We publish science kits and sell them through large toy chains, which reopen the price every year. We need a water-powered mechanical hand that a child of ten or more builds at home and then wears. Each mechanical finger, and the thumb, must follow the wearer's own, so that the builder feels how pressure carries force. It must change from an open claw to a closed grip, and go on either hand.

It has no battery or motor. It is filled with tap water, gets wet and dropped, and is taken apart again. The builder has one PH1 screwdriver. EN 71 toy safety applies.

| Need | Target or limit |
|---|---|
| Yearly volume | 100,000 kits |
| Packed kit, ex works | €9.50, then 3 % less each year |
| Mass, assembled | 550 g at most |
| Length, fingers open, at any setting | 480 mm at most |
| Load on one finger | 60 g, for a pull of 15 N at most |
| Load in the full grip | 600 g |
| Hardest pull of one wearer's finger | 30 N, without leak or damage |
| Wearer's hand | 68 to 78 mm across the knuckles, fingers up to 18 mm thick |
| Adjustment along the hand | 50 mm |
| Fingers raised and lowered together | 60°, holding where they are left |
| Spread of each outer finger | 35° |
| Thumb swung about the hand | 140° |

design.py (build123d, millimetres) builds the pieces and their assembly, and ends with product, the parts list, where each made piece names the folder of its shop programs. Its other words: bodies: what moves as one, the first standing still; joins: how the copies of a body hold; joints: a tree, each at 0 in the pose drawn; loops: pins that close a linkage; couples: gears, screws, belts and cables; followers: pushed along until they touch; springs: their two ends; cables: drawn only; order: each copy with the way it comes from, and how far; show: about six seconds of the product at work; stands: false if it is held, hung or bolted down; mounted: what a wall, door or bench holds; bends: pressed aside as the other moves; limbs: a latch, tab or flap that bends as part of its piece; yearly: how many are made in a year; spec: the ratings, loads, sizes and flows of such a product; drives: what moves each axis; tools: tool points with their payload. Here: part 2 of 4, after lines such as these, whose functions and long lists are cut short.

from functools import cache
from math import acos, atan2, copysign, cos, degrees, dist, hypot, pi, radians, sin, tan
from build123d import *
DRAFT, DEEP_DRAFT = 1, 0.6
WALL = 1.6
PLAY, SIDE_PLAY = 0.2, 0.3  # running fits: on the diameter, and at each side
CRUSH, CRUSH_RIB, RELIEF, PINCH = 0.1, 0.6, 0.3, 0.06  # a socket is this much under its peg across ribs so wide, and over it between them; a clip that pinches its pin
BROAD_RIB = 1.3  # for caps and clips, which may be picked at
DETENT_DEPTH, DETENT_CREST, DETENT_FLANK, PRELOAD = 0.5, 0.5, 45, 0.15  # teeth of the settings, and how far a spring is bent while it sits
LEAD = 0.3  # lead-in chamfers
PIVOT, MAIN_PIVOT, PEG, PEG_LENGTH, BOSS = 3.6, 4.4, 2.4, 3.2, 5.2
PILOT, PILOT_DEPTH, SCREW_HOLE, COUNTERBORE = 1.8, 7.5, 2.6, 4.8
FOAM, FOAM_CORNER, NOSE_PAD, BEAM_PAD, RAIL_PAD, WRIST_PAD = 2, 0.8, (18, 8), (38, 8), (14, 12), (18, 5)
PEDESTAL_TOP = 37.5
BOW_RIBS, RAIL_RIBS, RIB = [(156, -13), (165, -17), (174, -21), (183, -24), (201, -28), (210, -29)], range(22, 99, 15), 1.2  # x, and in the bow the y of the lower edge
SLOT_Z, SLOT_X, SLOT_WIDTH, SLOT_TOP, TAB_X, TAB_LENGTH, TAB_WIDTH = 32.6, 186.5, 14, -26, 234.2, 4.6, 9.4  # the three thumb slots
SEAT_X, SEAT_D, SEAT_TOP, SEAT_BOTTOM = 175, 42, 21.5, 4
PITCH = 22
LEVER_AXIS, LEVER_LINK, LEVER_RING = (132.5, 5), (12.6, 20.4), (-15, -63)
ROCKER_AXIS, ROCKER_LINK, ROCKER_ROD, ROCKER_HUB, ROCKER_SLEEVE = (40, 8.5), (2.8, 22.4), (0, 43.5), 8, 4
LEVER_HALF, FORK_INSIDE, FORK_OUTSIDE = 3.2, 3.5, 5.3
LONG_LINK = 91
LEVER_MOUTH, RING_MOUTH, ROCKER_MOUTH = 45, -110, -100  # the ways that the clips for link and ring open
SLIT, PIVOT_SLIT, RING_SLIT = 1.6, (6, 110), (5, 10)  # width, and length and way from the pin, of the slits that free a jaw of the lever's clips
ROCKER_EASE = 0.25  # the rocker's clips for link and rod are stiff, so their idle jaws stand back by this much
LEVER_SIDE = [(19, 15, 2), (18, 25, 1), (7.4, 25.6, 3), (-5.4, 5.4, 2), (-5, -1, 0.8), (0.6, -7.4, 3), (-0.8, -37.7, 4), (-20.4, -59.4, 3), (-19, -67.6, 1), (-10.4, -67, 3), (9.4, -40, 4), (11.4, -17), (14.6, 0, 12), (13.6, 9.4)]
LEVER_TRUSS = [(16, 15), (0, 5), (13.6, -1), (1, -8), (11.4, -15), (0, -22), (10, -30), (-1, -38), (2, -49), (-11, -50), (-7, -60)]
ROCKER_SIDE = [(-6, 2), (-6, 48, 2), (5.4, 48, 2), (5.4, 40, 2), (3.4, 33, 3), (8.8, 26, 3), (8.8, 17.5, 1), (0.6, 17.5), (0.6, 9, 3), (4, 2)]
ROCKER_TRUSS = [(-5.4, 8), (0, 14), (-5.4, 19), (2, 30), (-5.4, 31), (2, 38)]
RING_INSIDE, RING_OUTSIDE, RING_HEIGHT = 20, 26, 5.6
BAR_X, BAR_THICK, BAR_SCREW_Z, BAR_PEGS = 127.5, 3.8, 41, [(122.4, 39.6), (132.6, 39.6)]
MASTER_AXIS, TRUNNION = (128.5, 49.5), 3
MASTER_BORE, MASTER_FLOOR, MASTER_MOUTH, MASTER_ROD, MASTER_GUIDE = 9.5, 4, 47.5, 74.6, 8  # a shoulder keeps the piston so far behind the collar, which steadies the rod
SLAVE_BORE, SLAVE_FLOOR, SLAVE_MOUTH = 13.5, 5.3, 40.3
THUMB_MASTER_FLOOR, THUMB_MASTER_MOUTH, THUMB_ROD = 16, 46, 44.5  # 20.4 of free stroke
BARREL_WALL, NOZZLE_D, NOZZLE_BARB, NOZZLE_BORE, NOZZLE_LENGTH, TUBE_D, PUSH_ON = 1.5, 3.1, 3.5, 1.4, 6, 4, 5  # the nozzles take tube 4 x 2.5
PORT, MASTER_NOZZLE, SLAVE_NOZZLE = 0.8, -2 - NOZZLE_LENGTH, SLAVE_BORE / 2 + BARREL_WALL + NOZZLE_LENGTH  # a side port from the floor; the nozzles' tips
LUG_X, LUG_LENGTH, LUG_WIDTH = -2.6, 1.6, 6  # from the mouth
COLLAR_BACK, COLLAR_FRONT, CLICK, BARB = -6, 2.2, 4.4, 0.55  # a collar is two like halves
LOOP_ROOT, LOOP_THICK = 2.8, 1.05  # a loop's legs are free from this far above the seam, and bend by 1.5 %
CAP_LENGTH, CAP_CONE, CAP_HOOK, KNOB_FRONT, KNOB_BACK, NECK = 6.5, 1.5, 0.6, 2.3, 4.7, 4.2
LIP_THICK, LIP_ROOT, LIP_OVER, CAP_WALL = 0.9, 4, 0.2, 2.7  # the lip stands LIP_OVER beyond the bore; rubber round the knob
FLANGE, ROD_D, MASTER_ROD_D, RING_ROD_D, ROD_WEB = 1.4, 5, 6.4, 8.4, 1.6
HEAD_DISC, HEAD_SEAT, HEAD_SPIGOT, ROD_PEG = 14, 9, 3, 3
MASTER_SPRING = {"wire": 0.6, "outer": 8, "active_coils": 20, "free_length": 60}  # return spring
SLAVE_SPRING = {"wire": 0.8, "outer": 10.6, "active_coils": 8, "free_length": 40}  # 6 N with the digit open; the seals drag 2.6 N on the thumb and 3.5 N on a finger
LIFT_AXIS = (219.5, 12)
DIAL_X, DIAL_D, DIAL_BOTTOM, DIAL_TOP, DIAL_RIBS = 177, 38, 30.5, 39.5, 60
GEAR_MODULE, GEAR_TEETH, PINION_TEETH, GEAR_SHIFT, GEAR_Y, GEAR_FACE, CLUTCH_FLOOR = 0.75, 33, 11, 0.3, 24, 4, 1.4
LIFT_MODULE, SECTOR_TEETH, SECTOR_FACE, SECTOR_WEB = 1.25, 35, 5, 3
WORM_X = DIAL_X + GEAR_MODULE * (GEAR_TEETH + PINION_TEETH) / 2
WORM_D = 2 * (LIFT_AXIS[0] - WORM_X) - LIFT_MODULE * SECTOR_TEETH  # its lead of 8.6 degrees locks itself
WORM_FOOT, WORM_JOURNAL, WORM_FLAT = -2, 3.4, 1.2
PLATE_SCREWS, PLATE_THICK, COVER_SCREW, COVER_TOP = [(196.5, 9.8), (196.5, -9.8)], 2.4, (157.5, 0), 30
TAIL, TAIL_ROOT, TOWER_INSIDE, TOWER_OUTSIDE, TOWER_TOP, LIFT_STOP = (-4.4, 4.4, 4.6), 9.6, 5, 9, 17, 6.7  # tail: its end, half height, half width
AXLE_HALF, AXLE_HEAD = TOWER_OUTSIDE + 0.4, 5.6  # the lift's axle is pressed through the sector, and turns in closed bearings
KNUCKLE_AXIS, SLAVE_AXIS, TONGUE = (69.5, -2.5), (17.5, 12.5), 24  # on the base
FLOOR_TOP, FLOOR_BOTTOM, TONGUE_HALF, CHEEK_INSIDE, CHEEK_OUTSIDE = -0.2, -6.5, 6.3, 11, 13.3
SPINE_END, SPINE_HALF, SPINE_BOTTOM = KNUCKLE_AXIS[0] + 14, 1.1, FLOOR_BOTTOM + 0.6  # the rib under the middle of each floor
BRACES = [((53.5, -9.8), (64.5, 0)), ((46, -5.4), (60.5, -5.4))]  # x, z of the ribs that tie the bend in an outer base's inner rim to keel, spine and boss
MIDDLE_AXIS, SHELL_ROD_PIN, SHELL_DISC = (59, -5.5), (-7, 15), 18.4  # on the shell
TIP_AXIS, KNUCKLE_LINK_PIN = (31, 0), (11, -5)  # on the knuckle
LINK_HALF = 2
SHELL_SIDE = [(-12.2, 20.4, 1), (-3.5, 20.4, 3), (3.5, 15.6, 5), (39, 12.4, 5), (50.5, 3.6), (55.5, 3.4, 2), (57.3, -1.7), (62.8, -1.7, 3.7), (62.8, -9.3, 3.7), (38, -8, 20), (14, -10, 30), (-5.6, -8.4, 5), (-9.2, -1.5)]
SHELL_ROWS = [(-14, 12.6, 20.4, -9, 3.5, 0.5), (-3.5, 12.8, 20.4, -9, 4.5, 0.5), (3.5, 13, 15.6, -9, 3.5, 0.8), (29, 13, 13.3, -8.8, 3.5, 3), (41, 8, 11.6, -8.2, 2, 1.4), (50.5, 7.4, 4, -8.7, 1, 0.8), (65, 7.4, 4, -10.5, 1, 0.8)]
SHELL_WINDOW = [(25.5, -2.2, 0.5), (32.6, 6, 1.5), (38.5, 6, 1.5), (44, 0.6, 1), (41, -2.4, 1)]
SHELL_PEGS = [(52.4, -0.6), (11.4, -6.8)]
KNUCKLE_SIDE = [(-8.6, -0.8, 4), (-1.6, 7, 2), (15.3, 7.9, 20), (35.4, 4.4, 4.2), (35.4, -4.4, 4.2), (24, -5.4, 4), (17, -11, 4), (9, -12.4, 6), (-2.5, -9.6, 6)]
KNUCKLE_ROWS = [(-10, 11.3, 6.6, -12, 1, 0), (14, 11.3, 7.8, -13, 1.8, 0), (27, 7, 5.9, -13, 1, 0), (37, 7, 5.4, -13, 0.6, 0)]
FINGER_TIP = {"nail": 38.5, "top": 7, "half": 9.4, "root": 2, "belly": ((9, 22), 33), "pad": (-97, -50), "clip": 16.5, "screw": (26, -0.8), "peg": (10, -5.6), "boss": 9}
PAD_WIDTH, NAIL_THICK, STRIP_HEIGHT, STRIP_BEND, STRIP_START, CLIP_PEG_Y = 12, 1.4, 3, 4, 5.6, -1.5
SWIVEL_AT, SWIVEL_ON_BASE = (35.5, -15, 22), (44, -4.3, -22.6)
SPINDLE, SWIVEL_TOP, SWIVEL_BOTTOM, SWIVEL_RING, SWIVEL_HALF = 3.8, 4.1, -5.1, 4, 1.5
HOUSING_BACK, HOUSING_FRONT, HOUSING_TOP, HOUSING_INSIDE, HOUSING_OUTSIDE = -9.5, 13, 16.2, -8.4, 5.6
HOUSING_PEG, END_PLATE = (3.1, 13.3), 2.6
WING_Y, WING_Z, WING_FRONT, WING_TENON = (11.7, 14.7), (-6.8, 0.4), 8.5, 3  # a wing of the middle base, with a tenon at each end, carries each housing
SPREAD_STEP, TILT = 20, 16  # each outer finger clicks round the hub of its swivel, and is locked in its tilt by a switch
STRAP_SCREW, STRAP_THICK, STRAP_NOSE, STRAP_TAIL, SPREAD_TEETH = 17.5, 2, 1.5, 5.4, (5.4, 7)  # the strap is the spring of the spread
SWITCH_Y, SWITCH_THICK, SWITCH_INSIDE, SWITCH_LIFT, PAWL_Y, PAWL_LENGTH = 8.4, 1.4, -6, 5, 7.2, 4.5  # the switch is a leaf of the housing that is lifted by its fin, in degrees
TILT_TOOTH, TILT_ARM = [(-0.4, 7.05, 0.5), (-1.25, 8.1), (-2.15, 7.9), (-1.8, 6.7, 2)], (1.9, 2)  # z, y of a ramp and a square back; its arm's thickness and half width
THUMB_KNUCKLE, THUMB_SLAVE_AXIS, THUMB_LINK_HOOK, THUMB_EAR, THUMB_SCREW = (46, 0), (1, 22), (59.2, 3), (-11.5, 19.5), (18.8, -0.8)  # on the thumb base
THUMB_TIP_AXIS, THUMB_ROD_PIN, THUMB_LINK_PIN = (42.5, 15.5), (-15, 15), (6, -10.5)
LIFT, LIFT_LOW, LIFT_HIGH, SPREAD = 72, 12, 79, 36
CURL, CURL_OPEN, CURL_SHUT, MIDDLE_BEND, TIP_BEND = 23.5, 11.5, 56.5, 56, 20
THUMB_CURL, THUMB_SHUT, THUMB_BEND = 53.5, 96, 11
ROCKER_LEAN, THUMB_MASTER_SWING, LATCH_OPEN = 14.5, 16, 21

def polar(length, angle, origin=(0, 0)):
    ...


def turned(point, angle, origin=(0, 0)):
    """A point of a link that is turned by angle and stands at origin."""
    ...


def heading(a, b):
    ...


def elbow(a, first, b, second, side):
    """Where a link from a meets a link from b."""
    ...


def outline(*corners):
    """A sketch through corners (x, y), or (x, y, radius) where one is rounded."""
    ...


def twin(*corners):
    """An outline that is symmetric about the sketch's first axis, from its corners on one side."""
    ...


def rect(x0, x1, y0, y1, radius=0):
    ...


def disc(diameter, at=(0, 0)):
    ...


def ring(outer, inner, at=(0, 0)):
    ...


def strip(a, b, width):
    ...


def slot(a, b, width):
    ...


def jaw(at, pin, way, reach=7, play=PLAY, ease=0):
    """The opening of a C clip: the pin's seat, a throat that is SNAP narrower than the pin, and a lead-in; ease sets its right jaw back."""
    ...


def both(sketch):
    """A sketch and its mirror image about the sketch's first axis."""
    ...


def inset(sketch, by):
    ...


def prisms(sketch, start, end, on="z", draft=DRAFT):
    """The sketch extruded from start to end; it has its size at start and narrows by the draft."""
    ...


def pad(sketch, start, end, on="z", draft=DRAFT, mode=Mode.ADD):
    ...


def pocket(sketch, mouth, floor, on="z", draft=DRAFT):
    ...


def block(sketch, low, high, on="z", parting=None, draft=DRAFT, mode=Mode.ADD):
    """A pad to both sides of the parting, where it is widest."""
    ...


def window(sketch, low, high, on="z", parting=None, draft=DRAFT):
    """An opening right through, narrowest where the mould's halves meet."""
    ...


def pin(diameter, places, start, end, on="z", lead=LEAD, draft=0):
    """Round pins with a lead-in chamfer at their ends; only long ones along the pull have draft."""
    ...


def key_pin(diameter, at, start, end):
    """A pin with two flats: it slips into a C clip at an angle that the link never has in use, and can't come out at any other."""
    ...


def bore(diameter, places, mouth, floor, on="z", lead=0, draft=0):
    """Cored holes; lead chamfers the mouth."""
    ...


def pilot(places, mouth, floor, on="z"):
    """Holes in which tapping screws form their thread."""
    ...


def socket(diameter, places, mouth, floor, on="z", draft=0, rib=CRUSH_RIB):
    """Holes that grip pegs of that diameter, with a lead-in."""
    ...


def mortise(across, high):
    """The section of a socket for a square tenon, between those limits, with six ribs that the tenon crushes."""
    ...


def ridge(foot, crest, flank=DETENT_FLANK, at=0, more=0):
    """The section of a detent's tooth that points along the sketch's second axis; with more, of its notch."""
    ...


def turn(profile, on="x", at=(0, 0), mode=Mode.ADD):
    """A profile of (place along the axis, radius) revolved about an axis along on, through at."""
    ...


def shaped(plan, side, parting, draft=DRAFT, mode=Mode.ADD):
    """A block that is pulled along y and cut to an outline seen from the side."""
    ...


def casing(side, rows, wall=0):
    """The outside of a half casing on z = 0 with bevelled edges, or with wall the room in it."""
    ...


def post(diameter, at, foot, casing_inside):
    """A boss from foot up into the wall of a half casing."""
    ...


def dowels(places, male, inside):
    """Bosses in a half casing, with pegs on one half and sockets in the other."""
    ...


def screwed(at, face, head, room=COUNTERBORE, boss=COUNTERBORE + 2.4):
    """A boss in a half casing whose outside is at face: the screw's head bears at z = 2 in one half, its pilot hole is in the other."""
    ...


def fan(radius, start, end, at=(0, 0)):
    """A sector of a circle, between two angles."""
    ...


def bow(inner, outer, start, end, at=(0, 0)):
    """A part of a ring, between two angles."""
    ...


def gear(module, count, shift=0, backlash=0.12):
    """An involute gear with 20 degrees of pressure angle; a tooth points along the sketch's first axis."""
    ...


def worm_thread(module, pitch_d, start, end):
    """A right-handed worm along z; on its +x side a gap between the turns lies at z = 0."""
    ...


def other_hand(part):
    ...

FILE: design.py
def make_lift_worm():
    """Along z, from the height of the lift pivot."""
    foot, seat, gears, r = (v - LIFT_AXIS[1] for v in (WORM_FOOT, SEAT_TOP, GEAR_Y, LIFT_AXIS[1] + WORM_JOURNAL / 2))
    with BuildPart() as piece:
        add(worm_thread(LIFT_MODULE, WORM_D, -8, seat - 1.6))
        turn([(foot - 2.6, 0), (foot - 2.4, r - LEAD), (foot - 2.1, r), (foot + 0.1, r), (foot + 0.2, 2.2), (seat - 2, 2.2), (seat - 1.3, 3), (seat - 0.2, 3), (seat - 0.1, r), (gears + GEAR_FACE - LEAD, r), (gears + GEAR_FACE, r - LEAD), (gears + GEAR_FACE + 0.1, 0)], "z")
        pad(rect(-3, 3, -3, -WORM_FLAT), gears, gears + GEAR_FACE, draft=0, mode=Mode.SUBTRACT)
    return piece.part


def make_worm_wheel_sector():
    """Its web lies in the fork of the middle base's tail, and its rims bear on the tail's edges."""
    (tail, high, _), step, front, core = TAIL, 360 / SECTOR_TEETH, TAIL_ROOT - 0.6, 19.9
    with BuildPart() as piece:
        teeth = Rot(0, 0, 180 - LIFT) * gear(LIFT_MODULE, SECTOR_TEETH, backlash=0.35) & fan(30, 180 - LIFT - 2.5 * step, 180 - LIFT + 8.5 * step)
        block(teeth - disc(36), -SECTOR_FACE / 2, SECTOR_FACE / 2, draft=DEEP_DRAFT)
        block(fan(core, 80, 197) + outline((-2, 0), polar(core - 0.1, 81), (front, 13, 2), (front, -high - 2.1), (-3, -high - 2.1), polar(core - 0.1, 196)), -3.5, 3.5)
        cells = fan(core - WALL, 86, 192) - rect(tail - 1.8, 12, -9, high + 2) - [strip((0, 0), polar(22, angle), 1.4) for angle in (120, 155)]
        for way in (1, -1):
            pocket([cells, outline((2.2, high + 2), (3.2, 16.2), (front - WALL, 12), (front - WALL, high + 2))], way * 3.5, way * 1.1)
            pocket(rect(tail - PLAY, 12, -high - 0.05, high + 0.05), way * 3.5, way * SECTOR_WEB / 2, draft=0)
        socket(PIVOT, [(0, 0)], SECTOR_WEB / 2, -SECTOR_WEB / 2)
    return piece.part


def make_lift_axle():
    r, head = PIVOT / 2, AXLE_HEAD / 2
    with BuildPart() as piece:
        turn([(-AXLE_HALF, 0), (0.1 - AXLE_HALF, r - LEAD), (0.1 + LEAD - AXLE_HALF, r), (AXLE_HALF, r), (AXLE_HALF + 0.05, head), (AXLE_HALF + 1.1, head), (AXLE_HALF + 1.2, 0)], "z")
    return piece.part


def make_worm_plate():
    """The worm's top bearing; its screws stand nearly in line with the worm's thrust."""
    with BuildPart() as piece:
        (x, z), _ = PLATE_SCREWS
        plate = twin((SLOT_X - 2.5, 3, 1), (x - 2.4, z + 1.2), (x + 2.4, z), (x + 2.4, 5.4), (WORM_X + 4.2, 3.8)) + [disc(5.6, at) for at in PLATE_SCREWS]
        pad(plate, SEAT_TOP, SEAT_TOP + PLATE_THICK, "y")
        bore(WORM_JOURNAL + PLAY, [(WORM_X, 0)], SEAT_TOP, GEAR_Y, "y", LEAD)
        bore(SCREW_HOLE, PLATE_SCREWS, SEAT_TOP, GEAR_Y, "y")
    return piece.part


def make_dial_cover():
    (x, y), centre = LIFT_AXIS, (DIAL_X, 0)
    plan = disc(34, centre) + twin((153.8, 8, 2), (156, 11.5, 2), (166, 11.5), (190, 13), (200, 15.2, 4), (206, 13.8), (211, 9.6), (x - 3.6, 9.4))
    side = outline((150, SEAT_TOP), (150, COVER_TOP), (197, COVER_TOP), (204.4, 27.4), (210, 21.6), (x - 4.1, 20.4), (x - 4, TOWER_TOP), (208.7, TOWER_TOP), (208.6, SEAT_TOP))
    with BuildPart() as piece:
        shaped(plan, side, SEAT_TOP)
        room = disc(30.4, centre) + twin((161.5, 9.6), (166, 9.6), (190, 11.4), (200, 13.6, 3), (205, 12.6))
        shaped(room, outline((150, SEAT_TOP - 1), (150, COVER_TOP - WALL), (196.8, COVER_TOP - WALL), (204, 25.8), (206, 24), (206, SEAT_TOP - 1)), SEAT_TOP - 1, mode=Mode.SUBTRACT)
        window(twin((WORM_X + 2.5, TOWER_INSIDE, 3), (x + 6, TOWER_INSIDE)), 14, COVER_TOP + 1, "y", SEAT_TOP)
        pocket(both(rect(155.4, 160, 4.6, 8.6, 0.8)), SEAT_TOP, COVER_TOP - WALL, "y")
        bore(20, [centre], COVER_TOP, 26, "y")
        pocket(slot(COVER_SCREW, (150, 0), COUNTERBORE + 0.3), COVER_TOP + 1, SEAT_TOP + 2, "y")
        bore(SCREW_HOLE, [COVER_SCREW], SEAT_TOP, COVER_TOP, "y")
    return piece.part


# ---------------------------------------------------------------- linkages
def swung(pivot, point, angle):
    """Where a point of a link lies when the link is bent down by angle about pivot."""
    return turned(point, -angle, pivot)


LINK_HOOK = (KNUCKLE_AXIS[0] + TONGUE, KNUCKLE_AXIS[1])
LINK_EYE = swung(KNUCKLE_AXIS, swung(MIDDLE_AXIS, KNUCKLE_LINK_PIN, MIDDLE_BEND), CURL)
THUMB_LINK_EYE = swung(THUMB_KNUCKLE, swung(THUMB_TIP_AXIS, THUMB_LINK_PIN, THUMB_BEND), THUMB_CURL)
SLAVE_SHORT, SLAVE_NOW, SLAVE_LONG = (dist(SLAVE_AXIS, swung(KNUCKLE_AXIS, SHELL_ROD_PIN, curl)) for curl in (CURL_OPEN, CURL, CURL_SHUT))
THUMB_NOW, THUMB_LONG = (dist(THUMB_SLAVE_AXIS, swung(THUMB_KNUCKLE, THUMB_ROD_PIN, curl)) for curl in (THUMB_CURL, THUMB_SHUT))
SLAVE_ROD = SLAVE_SHORT - SLAVE_FLOOR  # from its eye to the point of its cap
AREA_RATIO = (SLAVE_BORE / MASTER_BORE) ** 2
ROD_PIN, ROCKER_PIN = (turned(point, ROCKER_LEAN, ROCKER_AXIS) for point in (ROCKER_ROD, ROCKER_LINK))
LEVER_PIN = elbow(LEVER_AXIS, hypot(*LEVER_LINK), ROCKER_PIN, LONG_LINK, -1)
LEVER_ANGLE = heading(LEVER_AXIS, LEVER_PIN) - heading((0, 0), LEVER_LINK)
MASTER_NOW = dist(MASTER_AXIS, ROD_PIN)
PISTON = CAP_LENGTH + FLANGE
MASTER_SPRING_FITTED = MASTER_NOW - HEAD_SEAT - MASTER_MOUTH - COLLAR_FRONT
FINGER_SPRING_FITTED, THUMB_SPRING_FITTED = (SLAVE_MOUTH + PLAY - (now - SLAVE_ROD + PISTON) for now in (SLAVE_NOW, THUMB_NOW))


# ---------------------------------------------------------------- fingers
def knuckle_disc(side, diameter, tilt):
    """The disc over a knuckle pivot, with its slot and its socket for the base's pin."""
    pad(disc(diameter), side - 1.9, side + 2)
    pocket(disc(diameter - 3.4), 0, side + 0.3)
    pocket(slot(polar(5, tilt), polar(-5, tilt), 1.8), side + 2, side + 1.5, draft=0)
    pad(disc(MAIN_PIVOT + 3.6), side + 0.6, TONGUE_HALF + SIDE_PLAY)
    bore(MAIN_PIVOT + PLAY, [(0, 0)], TONGUE_HALF + SIDE_PLAY, side + 0.3, lead=LEAD, draft=DEEP_DRAFT)


def cross_pin(at, male, inside, gap=LINK_HALF + SIDE_PLAY):
    """A pivot across both halves of a casing: a pin on one, a socket in the other, shoulders for the eye between."""
    post(PIVOT + 2.6, at, gap, inside)
    if male:
        pin(PIVOT, [at], gap + 0.5, -gap - 2.5, draft=DEEP_DRAFT)
        pocket(disc(2.2, at), 15, gap + 1, draft=DEEP_DRAFT)
    else:
        socket(PIVOT - 0.1, [at], gap, 8.6, draft=DEEP_DRAFT)


def shell_half(male):
    side, inside = SHELL_ROWS[2][1], casing(outline(*SHELL_SIDE), SHELL_ROWS, 0.6)
    with BuildPart() as piece:
        add(casing(outline(*SHELL_SIDE), SHELL_ROWS))
        room = outline((-10.6, 18.8), (-3.9, 18.8), (3, 14), (38.4, 10.8), (50, 2), (54, 2), (54, -7.2), (38, -6.4), (14, -8.4), (-3.6, -6.1), (-6.8, -1))
        add(casing(room, SHELL_ROWS, WALL), mode=Mode.SUBTRACT)
        knuckle_disc(side, SHELL_DISC, -36)
        pocket(outline((-14, 18.6), (-9, 18.6), (-4, 6), (6, -4), (6, -12), (-14, -12)), 0, TONGUE_HALF + SIDE_PLAY + 0.2)  # way for the tongue and the rod
        pocket(rect(26, 54, -12, -4), 0, LINK_HALF + 0.6)  # way for the link
        pocket(outline((52, -12), (52, -7), (56, -7), (55.2, -8.6), (57, -12)), 0, LINK_HALF + 0.6)
        pocket(twin((0, 4.6, 2), (9, 5.4), (26, 5.2), (33.5, 4, 3)), 22, 9, "y", 0)  # window in the back
        pocket(slot((-8.5, -2), (-8.5, 2), 1.6), 22, 18.6, "y", 0)
        pocket(slot((45, 0), (48.6, 0), 3.2), 12, 2, "y", 0)
        pocket(outline(*SHELL_WINDOW), side + 1, 4)
        pocket(strip((9.6, -1.6), (25, -2.4), 0.9), side + 1, side - 0.4, draft=0)  # styling groove
        pad(ring(7.4, 3.6, (46, -4)), 6.6, 8.7)
        bore(MAIN_PIVOT + PLAY + 0.1, [MIDDLE_AXIS], 9, -1, draft=DEEP_DRAFT)
        cross_pin(SHELL_ROD_PIN, male, inside)
        dowels(SHELL_PEGS, male, inside)
    return piece.part


def make_shell_left():
    return shell_half(male=True)


def make_shell_right():
    return other_hand(shell_half(male=False))


def knuckle_half(male):
    side, hub = KNUCKLE_ROWS[0][1], SHELL_ROWS[-1][1] + SIDE_PLAY
    stop = [turned((FINGER_TIP["root"] - 0.05, y), -TIP_BEND, TIP_AXIS) for y in (-3.4, -7.6)]
    with BuildPart() as piece:
        add(casing(outline(*KNUCKLE_SIDE), KNUCKLE_ROWS))
        room = outline((-9.8, -3), (-9.8, 5.4), (15, 6.3), (27.6, 4.3), (27.6, -3.6), (23, -3.8), (20, -6), (20, -14), (-9.8, -14))
        add(casing(room, KNUCKLE_ROWS, WALL), mode=Mode.SUBTRACT)
        pad(bow(3.6, 6.6, 71, 104, TIP_AXIS), 0, 4.3)  # stops for the tip
        pad(outline(*stop, (28, -7.2), (27.8, -4)), 0, 4.3)
        pocket(outline((17.5, -3.2, 2.5), (25.5, -3.2), (25.5, 3.2), (17.5, 3.2, 2.5)), 9, 3.6, "y", 0)  # window in the back
        pocket(ring(10.6, 9.2), side + 1, side - 0.4, draft=0)
        if male:
            bore(PIVOT - CRUSH, [TIP_AXIS], 7, 3.6, lead=LEAD)
            pocket(strip(TIP_AXIS, polar(6, -45, TIP_AXIS), 1.1), 8, 3, draft=DEEP_DRAFT)  # the slit eye is a spring that pinches the tip's pin
        else:
            bore(PIVOT + PLAY, [TIP_AXIS], 7, 3.6, lead=LEAD)
        pocket(disc(PIVOT + 0.4, TIP_AXIS), 0, 4)
        pad(disc(8), side - 1, hub)
        cross_pin(KNUCKLE_LINK_PIN, male, casing(outline(*KNUCKLE_SIDE), KNUCKLE_ROWS, 0.6))
        if male:
            pin(MAIN_PIVOT, [(0, 0)], hub + 0.5, -hub, draft=DEEP_DRAFT)
            pilot([(0, 0)], -hub, 0)
            pocket(disc(2.6), side, 2)
        else:
            bore(COUNTERBORE, [(0, 0)], side + 1, hub + WALL)
            bore(SCREW_HOLE, [(0, 0)], hub, side)
    return piece.part


def make_knuckle_left():
    return knuckle_half(male=True)


def make_knuckle_right():
    return other_hand(knuckle_half(male=False))


def strip_seat(tip):
    """Half width and front of the wall under the nail that the foam strip lies on."""
    return tip["half"] - FOAM, tip["nail"] - FOAM - 1


def tip_half(tip, male, link_pin=None):
    top, half, nail, (centre, radius), step = tip["top"], tip["half"], tip["nail"], tip["belly"], tip["clip"] + 4.4
    narrow, front = strip_seat(tip)
    rows = [(-1, half, top, -20, 0.6, 0), (step, half, top, -20, 0.6, 0), (step + 1, narrow, top + 2, -20, 0.6, 0), (nail, narrow, top + 2, -20, 0.6, 0)]
    with BuildPart() as piece:
        side = disc(2 * radius, centre) & rect(tip["root"], front + 1, -20, top)
        inside = casing(side, rows, 0.6)
        add(casing(side, rows))
        add(prisms(outline((front - STRIP_BEND, narrow), (front, narrow, STRIP_BEND), (front, narrow - STRIP_BEND - 0.01), (front + 0.1, -1), (nail + 2, -1), (nail + 2, half), (front - STRIP_BEND, half)), 12, -20, "y", 0), mode=Mode.SUBTRACT)
        add(casing(disc(2 * (radius - WALL), centre) & rect(-0.8, front - 2.8, -20, top - NAIL_THICK), rows, 1.8), mode=Mode.SUBTRACT)
        add(prisms(rect(step, nail + 1, top - NAIL_THICK, top), 0, half + 1)[0] & prisms(twin((step - 1, half), (nail, half, 6), (nail + 0.2, 0)), 12, 0, "y", 0)[0])
        pad(disc(tip["boss"]), half - 1.8, half + 1)
        pin(PIVOT, [(0, 0)], half - 1, 4)
        teeth = [disc(2.8, polar(radius - 1.7, tip["pad"][1] - 5.5 * k - 3, centre)) for k in range(4)]
        pad(teeth, narrow - 0.5, narrow + 0.8, draft=0)
        post(BOSS + 0.4, (tip["clip"], CLIP_PEG_Y), half - PEG_LENGTH - 0.2, inside)
        socket(PEG, [(tip["clip"], CLIP_PEG_Y)], half, half - PEG_LENGTH - 0.4, rib=BROAD_RIB)
        screwed(tip["screw"], narrow, head=male)
        dowels([tip["peg"]], male, inside)
        if link_pin:
            pocket(rect(0, link_pin[0] + 4.6, -20, link_pin[1]), 0, LINK_HALF + 0.6)  # way for the link
            cross_pin(link_pin, male, inside)
        else:
            pad(rect(tip["root"] + 0.05, tip["root"] + 1.5, -9.4, -5.4), 0, half - 1, draft=-DEEP_DRAFT)  # meets the knuckle's stop
    return piece.part


def make_tip_left():
    return tip_half(FINGER_TIP, male=True)


def make_tip_right():
    return other_hand(tip_half(FINGER_TIP, male=False))


def make_tip_clip():
    with BuildPart() as piece:
        pad(outline((-4.2, 8.2, 0.6), (4.2, 8.2, 0.6), (4.2, 1.2, 1), (0, -3.4, 1.5), (-4.2, 1.2, 1)), 0, 1.4)
        pin(PEG, [(0, 0)], 0.5, -PEG_LENGTH)
        bore(2, [(0, 0)], 1.4, 0.9, draft=DRAFT)
    return piece.part


def tip_pad(tip):
    (centre, radius), (start, end) = tip["belly"], tip["pad"]
    with BuildPart() as piece:
        pad(bow(radius, radius + FOAM, start, end, centre), -PAD_WIDTH / 2, PAD_WIDTH / 2, draft=0)
    return piece.part


def nail_strip(tip):
    (narrow, front), back, top = strip_seat(tip), tip["clip"] + STRIP_START, tip["top"] - NAIL_THICK
    with BuildPart() as piece:
        band = twin((back, narrow + FOAM), (front + FOAM, narrow + FOAM, STRIP_BEND + FOAM)) - twin((back - 1, narrow), (front, narrow, STRIP_BEND))
        pad(band, top - STRIP_HEIGHT, top, "y", 0)
    return piece.part


def make_finger_pad():
    return tip_pad(FINGER_TIP)


def make_finger_strip():
    return nail_strip(FINGER_TIP)


def curl_link(length, kink):
    """From a hook at the origin to an eye; the kink clears the pivot that it passes."""
    bar = [(0, 2.4), (length - 20, 2.4), (length - 15, 2.4 - kink), (length - 7, 2.4 - kink), (length - 3, 2.4), (length, 2.4)]
    with BuildPart() as piece:
        shape = outline(*bar, *[(x, y - 4.8) for x, y in bar[::-1]]) + disc(PIVOT + 5, (-0.3, 0.7)) + disc(PIVOT + 3.2, (length, 0))
        block(shape - jaw((0, 0), PIVOT, -100) - disc(PIVOT + PLAY, (length, 0)), -LINK_HALF, LINK_HALF)
        for side in (1, -1):
            pocket(rect(5, length - 20, -1.2, 1.2, 0.5), side * LINK_HALF, side * 0.8)
    return piece.part


def make_finger_link():
    return curl_link(dist(LINK_HOOK, LINK_EYE), 2)


def tongue_and_floor(left, right):
    """A finger base's floor, open underneath, from the corners of its two edges; the tongue, the knuckle pins and the link's pin."""
    (x, y), end, prong = KNUCKLE_AXIS, LINK_HOOK[0], LINK_HALF + SIDE_PLAY
    tongue = [(x - 10.5, TONGUE_HALF), (x + 6, TONGUE_HALF), (x + 10, prong + 1.4)]
    floor = lambda tip: outline(*left, *tongue, (tip, prong + 1.4), (tip, -prong - 1.4), *[(a, -b) for a, b in tongue[::-1]], *right[::-1])
    side = outline((0, FLOOR_TOP), (end + 2.6, FLOOR_TOP, 2.2), (end + 2.6, y - 2.3, 2.2), (x + 8, FLOOR_BOTTOM), (0, FLOOR_BOTTOM))
    shaped(floor(end + 4), side, y)
    pocket(inset(floor(end - 5), WALL), FLOOR_BOTTOM - 0.1, FLOOR_TOP - WALL, "y")
    window(rect(end - 5, end + 6, -prong, prong), FLOOR_BOTTOM, 1, "y", y)
    pin(PIVOT, [LINK_HOOK], -prong - 0.5, prong + 0.5, lead=0)
    for way in (1, -1):
        pin(MAIN_PIVOT, [KNUCKLE_AXIS], way * (TONGUE_HALF - 1), way * 11.5)


def slave_pins():
    for way in (1, -1):
        pin(PIVOT, [SLAVE_AXIS], way * (CHEEK_INSIDE + 1), way * 3)


def spine(start):
    pad(rect(start, SPINE_END, -SPINE_HALF, SPINE_HALF), FLOOR_TOP - 1, SPINE_BOTTOM, "y")


def make_middle_base():
    y, (tail, high, wide), back, front = KNUCKLE_AXIS[1], TAIL, 11, 49
    (start, end), (low, top), (inner, outer) = ([SWIVEL_AT[k] + v for v in limits] for k, limits in enumerate(((HOUSING_BACK, WING_FRONT), WING_Y, WING_Z)))
    with BuildPart() as piece:
        tongue_and_floor([(back, 12.2), (front, 12.2)], [(back, -12.2), (front, -12.2)])
        window(both(rect(TAIL_ROOT + 4, 21, 2, 14)), FLOOR_BOTTOM - 1, 1, "y", y)
        block(rect(TAIL_ROOT, TAIL_ROOT + 4.2, -12.4, 12.4), FLOOR_BOTTOM, 7, "y", y)  # carries the tail's moment to the cheeks
        spine(TAIL_ROOT + 3)
        shaped(both(rect(back - 0.2, front + 1, CHEEK_INSIDE, CHEEK_OUTSIDE)), outline((10, FLOOR_BOTTOM), (10, 15), (16, 20, 3), (40, 15, 6), (front, 0), (front, FLOOR_BOTTOM)), y, DEEP_DRAFT)
        slave_pins()
        block(both(rect(tail, TAIL_ROOT + 1, SECTOR_WEB / 2 + 0.05, wide)), -high, high, "y", y, DEEP_DRAFT)
        bore(PIVOT + PLAY, [(0, 0)], -wide - 1, wide + 1)
        block(both(rect(start + 0.02, end - 0.02, CHEEK_OUTSIDE - 1, inner + 1)), low, top, "y", y, 0)  # wings for the housings
        wing = prisms(rect(start - END_PLATE, end + WING_TENON, inner, outer), low, top, "y", 0)[0]
        ends = wing.faces().sort_by(Axis.X)
        wing = wing.chamfer(LEAD, None, ends[0].edges() + ends[-1].edges())
        add([wing, wing.mirror(Plane.XY)])
        pad([rect(x - RIB / 2, x + RIB / 2, -11.5, 11.5) for x in (start + 1, end - 1)], FLOOR_TOP - 1, FLOOR_BOTTOM + 0.6, "y")  # carry the wings' moment across
    return piece.part

@cache
def make_outer_base_left():
    (x, y, z), level, edge = SWIVEL_ON_BASE, KNUCKLE_AXIS[1], -12
    top, screw = y + SWIVEL_BOTTOM, (x, z + STRAP_SCREW)
    with BuildPart() as piece:
        tongue_and_floor([(22, 12.4), (38, 12.4), (46, 8.5)], [(22, edge), (55, edge)])
        cheek = outline((13.5, 10), (13.7, 16.5, 2), (21, 16.5, 3), (29.8, 2), (30, FLOOR_BOTTOM), (21, FLOOR_BOTTOM))
        shaped(rect(12.5, 31, -CHEEK_OUTSIDE, -CHEEK_INSIDE), cheek, level, DEEP_DRAFT)
        shield = outline((6, CHEEK_INSIDE), (42, CHEEK_INSIDE), (42, 14), (24, 18, 20), (11, 17, 5))
        shaped(shield, outline((5, 6), (12, 18, 4), (27, 17, 6), (43, 4), (43, FLOOR_BOTTOM), (14, FLOOR_BOTTOM)), level, DEEP_DRAFT)
        shaped(outline((9.6, 12.3), (35, 12.3), (35, 14.3), (24, 16.7, 18), (11.4, 15.6)), outline((5, -8), (5, 3), (13, 16), (26.5, 15.2), (43, 1.8), (43, -8)), -9, DEEP_DRAFT, Mode.SUBTRACT)
        slave_pins()
        keel = outline((22, FLOOR_TOP - 0.5), (22, FLOOR_BOTTOM + 0.4), (x - 6, top - SWIVEL_RING), (x + 6, top - SWIVEL_RING), (x + 13, FLOOR_BOTTOM + 0.4), (x + 13, FLOOR_TOP - 0.5))
        shaped(outline((22.4, edge + 0.3), (x - 6, edge - 0.1), (x + 10, edge - 0.1), (x + 12.6, edge + 3.8), (x - 6, edge + 3.8), (22.4, edge + 3)), keel, level, DEEP_DRAFT)
        window(outline((31, edge - 0.5), (32.6, edge + 0.9), (34.4, edge + 0.9), (36.5, edge - 0.5)), -16, 1, "y", level)  # lets the finger pass the end plate as it is put in
        block(disc(10.4, (x, z)) + outline((x - 4.4, z), (x + 4.4, z), (x + 5.6, edge + 1), (x - 5.6, edge + 1)), top - SWIVEL_RING, top, "y")
        pad([Pos(x, z) * Rot(0, 0, way - SPREAD + SPREAD_STEP) * bow(3.2, 4.7, -41.5, 41.5) for way in (90, -90)], top - 0.5, top + 2.4, "y", DEEP_DRAFT)  # stops for the spread
        bore(SPINDLE + PLAY, [(x, z)], top, top - SWIVEL_RING - 1, "y", LEAD, -DEEP_DRAFT)
        pad(disc(BOSS + 0.4, screw) + rect(x - 1, x + 1, edge + 3, 11.6), FLOOR_TOP - 1, FLOOR_TOP - 6.2, "y")
        pad(disc(BOSS + 0.2, screw), FLOOR_TOP - 6, FLOOR_TOP - 8, "y")
        spine(23)
        pad([strip(a, b, WALL) for a, b in BRACES], FLOOR_TOP - 1, FLOOR_BOTTOM, "y")
        pad([rect(x + way * (STRAP_TAIL + 0.05), x + way * (STRAP_TAIL + 1.6), edge + 0.6, screw[1] + 4) for way in (1, -1)], FLOOR_TOP - 0.5, FLOOR_TOP + 1.6, "y")  # key the strap
        pilot([screw], FLOOR_TOP, FLOOR_TOP - 7, "y")
    return piece.part


def make_outer_base_right():
    return other_hand(make_outer_base_left())


@cache
def make_strap_left():
    """The upper bearing of the spread, and its spring: it presses on the swivel's two teeth, which lift it from one pair of notches to the next."""
    inner, outer = SPREAD_TEETH
    with BuildPart() as piece:
        pad((disc(2 * outer) & rect(-9, 9, -5, 9)) + rect(-4.5, 4.5, 0, 11) + rect(-STRAP_TAIL, STRAP_TAIL, 10.6, STRAP_SCREW + 4, 0.8), 0, STRAP_THICK, "y")
        pad(outline((-5.5, STRAP_NOSE), (6, STRAP_THICK), (6, 4), (-5.5, 4)), -9, 9, "x", 0, Mode.SUBTRACT)  # room to lift under the switch
        notch = prisms(ridge(-0.2, DETENT_DEPTH, more=0.01), inner - 0.2, outer + 0.1, "x", 0)[0]
        add([Rot(0, SPREAD - k * SPREAD_STEP + way, 0) * notch for k in range(3) for way in (0, 180)], mode=Mode.SUBTRACT)
        bore(SPINDLE + PLAY, [(0, 0)], 0, STRAP_THICK, "y", LEAD, -4)
        bore(SCREW_HOLE, [(0, STRAP_SCREW)], 0, STRAP_THICK, "y")
    return piece.part


def make_strap_right():
    return other_hand(make_strap_left())


def make_swivel():
    """A cross: the finger spreads about its spindle, and tilts about its two pins. Its arm has one tooth for the left housing and one for the right."""
    back, front, foot, top, r = HOUSING_BACK + SIDE_PLAY, HOUSING_FRONT - 2 - SIDE_PLAY, SWIVEL_BOTTOM - SWIVEL_RING, SWIVEL_TOP + STRAP_THICK + 0.4, SPINDLE / 2
    (inner, outer), (thick, half) = SPREAD_TEETH, TILT_ARM
    arm = [*TILT_TOOTH, (-half, 5.6), (-half, -2.4)]
    with BuildPart() as piece:
        block(outline((back, SWIVEL_BOTTOM, 1), (front, SWIVEL_BOTTOM, 1), (front, SWIVEL_TOP), (back, SWIVEL_TOP)), -SWIVEL_HALF, SWIVEL_HALF, draft=0)
        turn([(foot, 0), (foot + 0.05, r - LEAD), (foot + LEAD, r), (top - LEAD, r), (top - 0.05, r - LEAD), (top, 0)], "y")
        pin(PIVOT, [(0, 0)], front - 1, HOUSING_FRONT, "x")
        pin(PIVOT, [(0, 0)], back + 1, HOUSING_BACK - END_PLATE, "x")
        for way in (1, -1):
            pad(ridge(SWIVEL_TOP - 0.1, SWIVEL_TOP + DETENT_DEPTH + PRELOAD), way * inner, way * outer, "x", 0)
        pad(outline(*arm, (0, -3), *[(-z, *rest) for z, *rest in arm[::-1]]), back, back + thick, "x", 0)
    return piece.part


def pawl_relief(side=1):
    """The room under the switch between its pawl and its root, which leaves the leaf thin where it bends."""
    return prisms(rect(HOUSING_BACK + PAWL_LENGTH, WING_FRONT - 0.4, -side * 3, side * 2), SWITCH_Y + 0.3, -30, "y", -DRAFT)[0]


@cache
def make_housing_left():
    """Pressed on the front tenon of its wing. The switch's pawl drops behind the swivel's tooth, so that no grip undoes the tilt."""
    back, front, top, inside, outside = HOUSING_BACK, HOUSING_FRONT, HOUSING_TOP, HOUSING_INSIDE, HOUSING_OUTSIDE
    (low, high), face = WING_Y, SWITCH_Y + SWITCH_THICK
    (z0, y0, _), (z1, y1), crest, _ = TILT_TOOTH
    ramp, catch = (lambda y: z0 + 0.05 + (y - y0) * (z1 - z0) / (y1 - y0)), turned(crest, -TILT)[0] - 0.05
    fin = lambda root: prisms(outline((back - 1, -9), (back - 1, outside + 3.2), (1, outside + 3, 6), *root), 5, top, "y", 0)[0]
    with BuildPart() as piece:
        pad(outline((inside, top), (outside, top, 2.5), (outside, -5), (inside, -5)), back, front, "x", DEEP_DRAFT)
        pad(outline((back - 1, -6), (front, -6), (front, top - 0.2, 1.6), (back - 1, top + 1)), -10, 10, draft=0, mode=Mode.INTERSECT)
        pocket(outline((-10, high + 0.4), (WING_Z[1] + 0.4, high + 0.4), (WING_Z[1] + 0.4, low), (8, low), (8, -6), (-10, -6)), back, WING_FRONT, "x", DEEP_DRAFT)
        pocket(rect(inside + WALL + 0.2, outside - WALL - 0.2, -6, SWITCH_Y - 0.3), WING_FRONT, front - 2, "x", DEEP_DRAFT)
        pocket(mortise(WING_Z, WING_Y), WING_FRONT, WING_FRONT + WING_TENON + 0.2, "x", 0)
        pin(PEG, [HOUSING_PEG], back + 1, back - END_PLATE, "x")
        bore(PIVOT + PLAY, [(0, 0)], front - 2, front + 1, "x", LEAD)
        ribs = [rect(inside + 1, outside - 1, y, y + 1.8) for y in (-4.6, SWIVEL_TOP - 1.8)]
        sweep = [Rot(0, 0, -angle) * rect(-SWIVEL_HALF - 0.02, SWIVEL_HALF + 0.02, -7, 7) for angle in (0, TILT)]
        pad([rib - sweep for rib in ribs], front - 1, WING_FRONT, "x", 0)  # stops for the tilt
        along = lambda section: prisms(section, back + SIDE_PLAY, front - 1.9, "x", -DEEP_DRAFT)[0]
        add(along(rect(SWITCH_INSIDE, 12, SWITCH_Y, face)) & fin([(5.6, outside + 0.1), (WING_FRONT, outside), (WING_FRONT + 1, outside - 0.8), (front, outside - 0.8), (front, -9)]))
        add(along(outline((ramp(SWITCH_Y), SWITCH_Y), (ramp(PAWL_Y), PAWL_Y), (catch, PAWL_Y), (catch, SWITCH_Y))) - pawl_relief())
        add(prisms(rect(outside - 0.8, 12, low + 0.3, low + 1.7), back, front, "x", DEEP_DRAFT)[0] & fin([(5.6, outside - 1), (5.6, -9)]))  # the switch is pinched toward this fin
    return piece.part


def make_housing_right():
    return other_hand(make_housing_left())


@cache
def make_end_plate_left():
    """The swivel's rear bearing, pressed on the rear tenon of the wing and on the housing's peg."""
    with BuildPart() as piece:
        plate = outline((HOUSING_INSIDE, HOUSING_TOP), (HOUSING_OUTSIDE, HOUSING_TOP, 2.5), (HOUSING_OUTSIDE, 8), (2, 7), (2, 3), (3.1, 1), (3.1, -4, 3), (-3.8, -4, 2.4), (HOUSING_INSIDE, 7))
        pad(plate, HOUSING_BACK, HOUSING_BACK - END_PLATE, "x")
        socket(PEG, [HOUSING_PEG], HOUSING_BACK, HOUSING_BACK - END_PLATE, "x")
        pocket(mortise(WING_Z, WING_Y), HOUSING_BACK, HOUSING_BACK - END_PLATE, "x", 0)
        bore(PIVOT + PLAY, [(0, 0)], HOUSING_BACK, HOUSING_BACK - 5, "x", LEAD)
    return piece.part


def make_end_plate_right():
    return other_hand(make_end_plate_left())


# ---------------------------------------------------------------- cylinders
def barrel(bore_d, floor, mouth, lug_out):
    """A barrel along x, open at the mouth, with two lugs for its collar."""
    inner, outer = bore_d / 2, bore_d / 2 + BARREL_WALL
    turn([(floor - 1.7, 0), (floor - 1.5, outer - 1.2), (floor - 0.3, outer), (mouth - 0.1, outer), (mouth, inner + 0.4), (mouth - 0.8, inner), (floor, inner), (floor, 0)])
    x = mouth + LUG_X
    add(prisms([rect(x - LUG_LENGTH / 2, x + LUG_LENGTH / 2, way * (inner + 0.6), way * (outer + lug_out)) for way in (1, -1)], -LUG_WIDTH / 2, LUG_WIDTH / 2, draft=0))


def nozzle(at, start, end, on):
    way, r = copysign(1, end - start), NOZZLE_D / 2
    turn([(start, 0), (start, r), (end - 2.4 * way, r), (end - 2.2 * way, NOZZLE_BARB / 2), (end, r - 0.25), (end, 0)], on, at)
    bore(NOZZLE_BORE, [at], end, start - 3 * way, on)


def make_master_cylinder():
    with BuildPart() as piece:
        barrel(MASTER_BORE, MASTER_FLOOR, MASTER_MOUTH, 1.7)
        block(rect(-1.9, MASTER_FLOOR - 1.2, -5.6, 5.6, 1), -1.9, 1.9, "y")
        for way in (1, -1):
            pin(MAIN_PIVOT - 0.2, [(0, 0)], way * 3, way * (PITCH / 2 - 2.5), lead=0)
            key_pin(TRUNNION, (0, 0), way * 3, way * (PITCH / 2 - 0.2))
        nozzle((0, 0), MASTER_FLOOR - 2, MASTER_NOZZLE, "x")
    return piece.part


def make_slave_cylinder():
    with BuildPart() as piece:
        barrel(SLAVE_BORE, SLAVE_FLOOR, SLAVE_MOUTH, 0.9)
        clip = outline((-3.4, -3, 1), (-3.4, 3.4, 3), (SLAVE_FLOOR - 1, 3.4), (SLAVE_FLOOR - 1, -3)) - jaw((0, 0), PIVOT, -90)
        block(clip & rect(-4, 3.6, -4, 4), -CHEEK_INSIDE + SIDE_PLAY, CHEEK_INSIDE - SIDE_PLAY, draft=0.5)
        block(rect(3, SLAVE_FLOOR - 0.8, -2.6, 2.6), -6.4, 6.4)
        nozzle((SLAVE_FLOOR + PORT, 0), SLAVE_BORE / 2 + 0.3, SLAVE_NOZZLE, "y")
    return piece.part


def make_thumb_master_cylinder():
    """It is parted through its nozzle, like the other cylinders."""
    end = THUMB_MASTER_FLOOR - 0.8
    with BuildPart() as piece:
        barrel(SLAVE_BORE, THUMB_MASTER_FLOOR, THUMB_MASTER_MOUTH, 0.9)
        shaped(rect(-4, end, -LEVER_HALF, LEVER_HALF), outline((-3.4, 3.4, 3), (end + 1, 3.4), (end + 1, -3.4), (-3.4, -3.4, 3)), 0)
        pocket(jaw((0, 0), PIVOT, 90, play=-PINCH), -4, 4, draft=0)
        for way in (1, -1):
            pocket(rect(4.4, THUMB_MASTER_FLOOR - 3, -1.8, 1.8, 0.6), way * 3.4, way * 0.8, "y")
        nozzle((THUMB_MASTER_FLOOR + PORT, 0), SLAVE_BORE / 2 + 0.3, SLAVE_NOZZLE, "z")
    return piece.part


def collar_half(bore_d, high, wide, rod=ROD_D, face=None):
    """Half of a collar, x from the barrel's mouth; two of them close over its lugs and round the rod, and each one's loop clicks over the other's nub."""
    outer, (back, front), leg, out = bore_d / 2 + BARREL_WALL, (COLLAR_BACK + 0.8, COLLAR_FRONT - 0.8), 1.3, wide + 0.05 + LOOP_THICK
    face = face or outline((-wide - 1, -1), (-wide - 1, 2), (-wide + 0.2, high * 0.48, 1), (-high * 0.56, high, 2.5), (high * 0.56, high, 2.5), (wide - 0.2, high * 0.48, 1), (wide + 1, 2), (wide + 1, -1))
    with BuildPart() as piece:
        pad(rect(COLLAR_BACK, COLLAR_FRONT, -wide, wide, 0.7), 0, high + 1, "y")
        pad(face, COLLAR_BACK - 1, COLLAR_FRONT + 1, "x", 0, Mode.INTERSECT)
        pad(rect(back + leg + 0.2, front - leg - 0.2, -wide - BARB, 2 - wide), 0, CLICK, "y")
        pocket(rect(COLLAR_BACK - 1, COLLAR_FRONT + 1, wide - 0.95, wide + 2), 0, LOOP_ROOT, "y")  # frees the legs
        pad([rect(x, x + leg, wide + 0.05, out) for x in (back, front - leg)], 0, LOOP_ROOT + 1.4, "y", DEEP_DRAFT)
        pad([rect(x + 0.05, x + leg - 0.05, wide - 2, out - 0.1) for x in (back, front - leg)], LOOP_ROOT, LOOP_ROOT + 1.4, "y", DEEP_DRAFT)
        pad(rect(back, front, wide + 0.05, out), 0, -CLICK - 1.6, "y", DEEP_DRAFT)
        pocket(rect(back + leg, front - leg, wide, wide + 2), 0, -CLICK - 0.1, "y", DEEP_DRAFT)
        pad(outline((wide, -CLICK - 0.7), (wide + BARB - 0.1, -CLICK - 1.7), (wide, -CLICK - 1.7)), back - 1, front + 1, "x", 0, Mode.SUBTRACT)  # lead-in
        turn([(COLLAR_BACK - 1, 0), (COLLAR_BACK - 1, outer + 0.1), (0, outer + 0.1), (PLAY + 0.1, (rod + PLAY) / 2), (COLLAR_FRONT + 1, (rod + PLAY) / 2), (COLLAR_FRONT + 1, 0)], mode=Mode.SUBTRACT)
        pocket(rect(LUG_X - LUG_LENGTH / 2 - 0.1, LUG_X + LUG_LENGTH / 2 + 0.1, -LUG_WIDTH / 2 - 0.1, LUG_WIDTH / 2 + 0.1), 2, high + 1, "y", 0)
    return piece.part


def make_small_collar():
    return collar_half(MASTER_BORE, 7.8, 8.9, MASTER_ROD_D)


def make_large_collar():
    return collar_half(SLAVE_BORE, 10.2, 11)


def make_round_collar():
    return collar_half(SLAVE_BORE, 9.9, 10.6, RING_ROD_D, disc(19.8) + rect(-13, 13, -1, 3.8, 0.5))


def knob_radii(bore_d):
    """The knob that holds a cap, and the neck behind it."""
    knob = bore_d / 2 - CAP_WALL
    return knob, min(knob - CAP_HOOK, NECK / 2)


def piston_cap(bore_d):
    """A closed rubber cup with a thin lip that faces the water; its point is at the origin, and it is stretched over the knob of the rod."""
    r, (knob, _), tip = bore_d / 2, knob_radii(bore_d), CAP_CONE + 0.1
    skirt, core = r - 0.15, r - LIP_THICK - 0.85
    nose = [(0, 0), (CAP_CONE * core / skirt, core), (LIP_ROOT, core), (LIP_ROOT, skirt - LIP_THICK)]
    lip = [(tip, r + LIP_OVER - LIP_THICK), (tip, r - 0.05), (tip + 0.3, r + LIP_OVER), (tip + 0.6, r + LIP_OVER), (LIP_ROOT, skirt), (CAP_LENGTH, skirt)]
    inside = [(CAP_LENGTH, knob - CAP_HOOK), (KNOB_BACK + 0.1, knob - CAP_HOOK), (KNOB_BACK, knob), (KNOB_FRONT, knob), (KNOB_FRONT, 0)]
    with BuildPart() as piece:
        turn(nose + lip + inside)
    return piece.part


def make_small_piston_seal():
    return piston_cap(MASTER_BORE)


def make_large_piston_seal():
    return piston_cap(SLAVE_BORE)


def piston(bore_d, length, end, shoulder=0, rod=ROD_D):
    """Knob, flange and ribbed shank of a piston whose cap has its point at x = -length; a shoulder ends its stroke at the collar."""
    x, r, (knob, neck), front, back = CAP_LENGTH - length, bore_d / 2 - 0.15, knob_radii(bore_d), KNOB_FRONT - length, KNOB_BACK - length
    turn([(front, 0), (front + 0.15, knob - LEAD), (front + 0.15 + LEAD, knob), (back - 0.05, knob), (back + 0.1, neck), (x - 0.1, neck), (x + 0.05, r), (x + FLANGE - 0.15, r), (x + FLANGE, 0)])
    ribs = rect(-ROD_WEB / 2, ROD_WEB / 2, -5, 5) + outline(*[(5 * x, y * (ROD_WEB / 2 - 0.1 * abs(x))) for x, y in ((-1, -1), (0, -1), (1, -1), (1, 1), (0, 1), (-1, 1))])
    pad(ribs & disc(rod), x + 0.5, end, "x", 0)
    if shoulder:
        pad(ribs & disc(rod + 1.4), x + 0.5, x + FLANGE + shoulder, "x", 0)


def make_master_piston():
    with BuildPart() as piece:
        piston(MASTER_BORE, MASTER_ROD, -HEAD_SEAT - HEAD_SPIGOT, MASTER_GUIDE, MASTER_ROD_D)
        pin(ROD_PEG, [(0, 0)], -HEAD_SEAT - HEAD_SPIGOT - 1, -HEAD_SEAT + 1, "x")
    return piece.part


def make_piston_head():
    """The fork that joins a master piston to its rocker; it goes on after the spring."""
    with BuildPart() as piece:
        shaped(both(rect(-HEAD_SEAT + 0.4, 9, FORK_INSIDE, FORK_OUTSIDE + 0.3)), disc(HEAD_DISC) + rect(-HEAD_SEAT + 0.5, 0, -4, 4), 0, 2)
        block(rect(-HEAD_SEAT, -HEAD_SEAT + WALL, -FORK_OUTSIDE, FORK_OUTSIDE), -4.4, 4.4, "y")
        pin(PIVOT, [(0, 0)], -FORK_INSIDE - 0.5, FORK_INSIDE + 0.5, lead=0)
        window(both(rect(-0.9, 0.9, FORK_OUTSIDE - 0.1, 7)), -8, 8, "y", draft=2)
        pin(MASTER_ROD_D, [(0, 0)], -HEAD_SEAT + 0.5, -HEAD_SEAT - HEAD_SPIGOT, "x")
        socket(ROD_PEG, [(0, 0)], -HEAD_SEAT - HEAD_SPIGOT, -HEAD_SEAT + WALL + 1, "x")
    return piece.part


def slave_piston(stroke):
    with BuildPart() as piece:
        piston(SLAVE_BORE, SLAVE_ROD, -3.5, SLAVE_MOUTH + PLAY - SLAVE_FLOOR - PISTON - stroke)
        block(disc(PIVOT + 3) + rect(-4.4, 0, -1.6, 1.6) - jaw((0, 0), PIVOT, -90), -LINK_HALF, LINK_HALF)
    return piece.part


def make_finger_piston():
    return slave_piston(SLAVE_LONG - SLAVE_SHORT)


def make_thumb_piston():
    return slave_piston(THUMB_LONG - SLAVE_SHORT)


def make_ring_piston():
    inside = RING_INSIDE + 1.5
    with BuildPart() as piece:
        piston(SLAVE_BORE, THUMB_ROD, -inside / 2 - 1.8, rod=RING_ROD_D)
        add(Solid.make_torus(inside / 2 + 1.6, 1.6))
        block(bow(inside / 2 + 0.4, inside / 2 + 2.4, 135, 225), -8, 4.4, parting=0)  # rest for the thumb
    return piece.part


def coil(spring, length):
    with BuildPart() as piece:
        pad(ring(spring["outer"], spring["outer"] - 2 * spring["wire"]), 0, length, draft=0)
    return piece.part


def make_master_spring():
    return coil(MASTER_SPRING, MASTER_SPRING_FITTED)


def make_finger_spring():
    return coil(SLAVE_SPRING, FINGER_SPRING_FITTED)


def make_thumb_spring():
    return coil(SLAVE_SPRING, THUMB_SPRING_FITTED)


# ---------------------------------------------------------------- finger controls
def trussed(shape, truss, bosses, rim, web):
    """A flat lever, cored from both sides down to its web, between a rim and zigzag ribs."""
    block(shape, -LEVER_HALF, LEVER_HALF)
    cells = inset(shape, rim) - [strip(a, b, 1.2) for a, b in zip(truss, truss[1:])] - [disc(d, at) for d, at in bosses]
    for way in (1, -1):
        pocket([cell for cell in cells.faces() if cell.area > 5], way * LEVER_HALF, way * web / 2, draft=0)


def make_lever():
    """The mouths of its clips lie square to the forces on them; at the pivot and the ring, a slit makes the idle jaw a spring."""
    clip = lambda at, mouth, reach, slit: jaw(at, PIVOT, mouth, reach) + slot(at, polar(*slit, at), SLIT)
    with BuildPart() as piece:
        trussed(outline(*LEVER_SIDE), LEVER_TRUSS, [(10, (0, 0)), (9.6, LEVER_LINK), (9, LEVER_RING)], 2, 2.8)
        window([clip((0, 0), -90 - LEVER_ANGLE, 6, PIVOT_SLIT), jaw(LEVER_LINK, PIVOT, LEVER_MOUTH), clip(LEVER_RING, RING_MOUTH, 7, RING_SLIT)], -4, 4, draft=0.5)
    return piece.part


def make_rocker():
    """Its sleeve is a C clip: the rear jaw bears the load, and a slot makes the front one a spring."""
    sleeve, mouth = MAIN_PIVOT + PLAY + 2.2, -90 - ROCKER_LEAN
    with BuildPart() as piece:
        trussed(outline(*ROCKER_SIDE), ROCKER_TRUSS, [(14, (0, 0)), (12, ROCKER_LINK), (9, ROCKER_ROD)], 1.6, 2.4)
        block(disc(14.4), -ROCKER_HUB, ROCKER_HUB)
        block(disc(4, (-6, 26.5)), -LEVER_HALF - 0.4, LEVER_HALF + 0.4)
        for way in (1, -1):
            pocket(disc(11.4), way * ROCKER_HUB, way * ROCKER_SLEEVE)
            pocket(ring(11.2, sleeve), way * ROCKER_SLEEVE, way * 1.4, draft=DEEP_DRAFT)
        window(bow(sleeve / 2 + 0.1, 5.4, mouth + 10, mouth + 170), -5, 5, draft=DEEP_DRAFT)
        bore(1.6, [(-6, 26.5)], -4, 4)
        window([jaw((0, 0), MAIN_PIVOT, mouth, 9), jaw(ROCKER_LINK, PIVOT, ROCKER_MOUTH, 5.5, ease=ROCKER_EASE) - rect(-9, 0.6, 0, 21), jaw(ROCKER_ROD, PIVOT, 90 - ROCKER_LEAN, ease=ROCKER_EASE)], -9, 9, draft=0.5)
    return piece.part


def make_long_link():
    near, far = (lambda points: points), (lambda points: [(LONG_LINK - x, z) for x, z in points])
    edge = [(-5, FORK_OUTSIDE), (12.5, FORK_OUTSIDE), (24, 3.1)]
    with BuildPart() as piece:
        shaped(twin(*edge, *far(edge)[::-1]), slot((0, 0), (LONG_LINK, 0), 7.2), 0)
        for end in (near, far):
            window(twin(*end([(-6, FORK_INSIDE), (11.5, FORK_INSIDE)])), -4, 4, "y")
            window(twin(*end([(12.9, 3.7), (22.5, 1.8)])), -4, 4, "y")
            for way in (1, -1):
                pocket(twin(*end([(23.8, 1.8), (LONG_LINK / 2 - 0.6, 1.8)])), way * 3.6, way * 0.7, "y")
        pin(PIVOT, [(0, 0)], -FORK_INSIDE - 0.5, FORK_INSIDE + 0.5, lead=0)
        key_pin(PIVOT, (LONG_LINK, 0), -FORK_INSIDE - 0.5, FORK_INSIDE + 0.5)
    return piece.part


def ring_fork(length):
    shaped(twin((-5, FORK_OUTSIDE), (length, FORK_OUTSIDE)), outline((-3.2, 3.2, 3.1), (length + 1, 3.2), (length + 1, -3.2), (-3.2, -3.2, 3.1)), 0)
    window(twin((-6, FORK_INSIDE), (7.6, FORK_INSIDE)), -4, 4, "y")
    if length > 13:
        pocket(rect(9.2, length - WALL, -FORK_INSIDE, FORK_INSIDE), 3.2, -1.4, "y")
    pin(PIVOT, [(0, 0)], -FORK_INSIDE - 0.5, FORK_INSIDE + 0.5, lead=0)


def hoop(at, start=0, end=360):
    """A part of a finger ring, rounded at its edges."""
    section = Pos(RING_INSIDE / 2, 0) * rect(0, (RING_OUTSIDE - RING_INSIDE) / 2, -RING_HEIGHT / 2, RING_HEIGHT / 2, 1.3)
    add(Pos(at[0], 0, at[1]) * Rot(0, -end, 0) * Solid.revolve(section, end - start, Axis.Y))


def make_middle_ring():
    with BuildPart() as piece:
        ring_fork(9.6)
        hoop((20.4, 0))
    return piece.part


def make_index_ring():
    centre = (29.5, 0)
    with BuildPart() as piece:
        ring_fork(18.6)
        hoop(centre, -35, 200)
        spine = outline((4, 4.6), (15, 16.4, 2), (31, 16.4, 3), (38, 9), (29.5, 11), (18, 4.6)) - disc(RING_INSIDE + 2, centre)
        block(spine, -1.8, 1.8, "y")
    return piece.part


def make_double_ring():
    first, second = (27.5, 0), (39.3, -19.8)
    with BuildPart() as piece:
        ring_fork(16.6)
        hoop(first, -190, 42)
        hoop(second, -70, 150)
        block(outline((5, -4.6), (17, -4.6), (19.5, -8.4), (27.5, -11.6), (27, -17.5, 1), (24, -17.5, 1), (23, -13.4), (14, -11)), -1.8, 1.8, "y")
    return piece.part


def make_cross_bar():
    low, top, end, post = PEDESTAL_TOP, PEDESTAL_TOP + BAR_THICK, 49, 2.1
    x, y = MASTER_AXIS
    with BuildPart() as piece:
        pad([rect(BAR_X - 11, BAR_X + 11, way * 35.6, way * end, 2.5) for way in (1, -1)], low, top, "y")
        pad(rect(BAR_X - 8.2, BAR_X + 8.2, -36.6, 36.6), low, top - 0.2, "y")
        window([rect(BAR_X - 2.6, BAR_X + 2.6, k * PITCH - 3, k * PITCH + 3, 1) for k in (-1, 0, 1)], low - 1, top, "y", low)
        posts = [rect(x - 8.4, x + 6.4, k * PITCH - post, k * PITCH + post) for k in (-1.5, -0.5, 0.5, 1.5)]
        shaped(posts, outline((x - 9, low), (x - 9, y - 3), (x - 4.4, y + 3.6, 1.5), (x + 4.4, y + 3.6, 1.5), (x + 7, y - 3), (x + 7, low)), low, DEEP_DRAFT)
        pad(jaw(MASTER_AXIS, TRUNNION, 90), -end, end, draft=0, mode=Mode.SUBTRACT)
        screws = [(BAR_X, way * BAR_SCREW_Z) for way in (1, -1)]
        pocket([disc(COUNTERBORE + 0.1, at) for at in screws], top, low + WALL, "y")
        bore(SCREW_HOLE, screws, low, top, "y", draft=-DRAFT)
        socket(PEG, [(a, way * b) for a, b in BAR_PEGS for way in (1, -1)], top, low, "y", DEEP_DRAFT)
    return piece.part
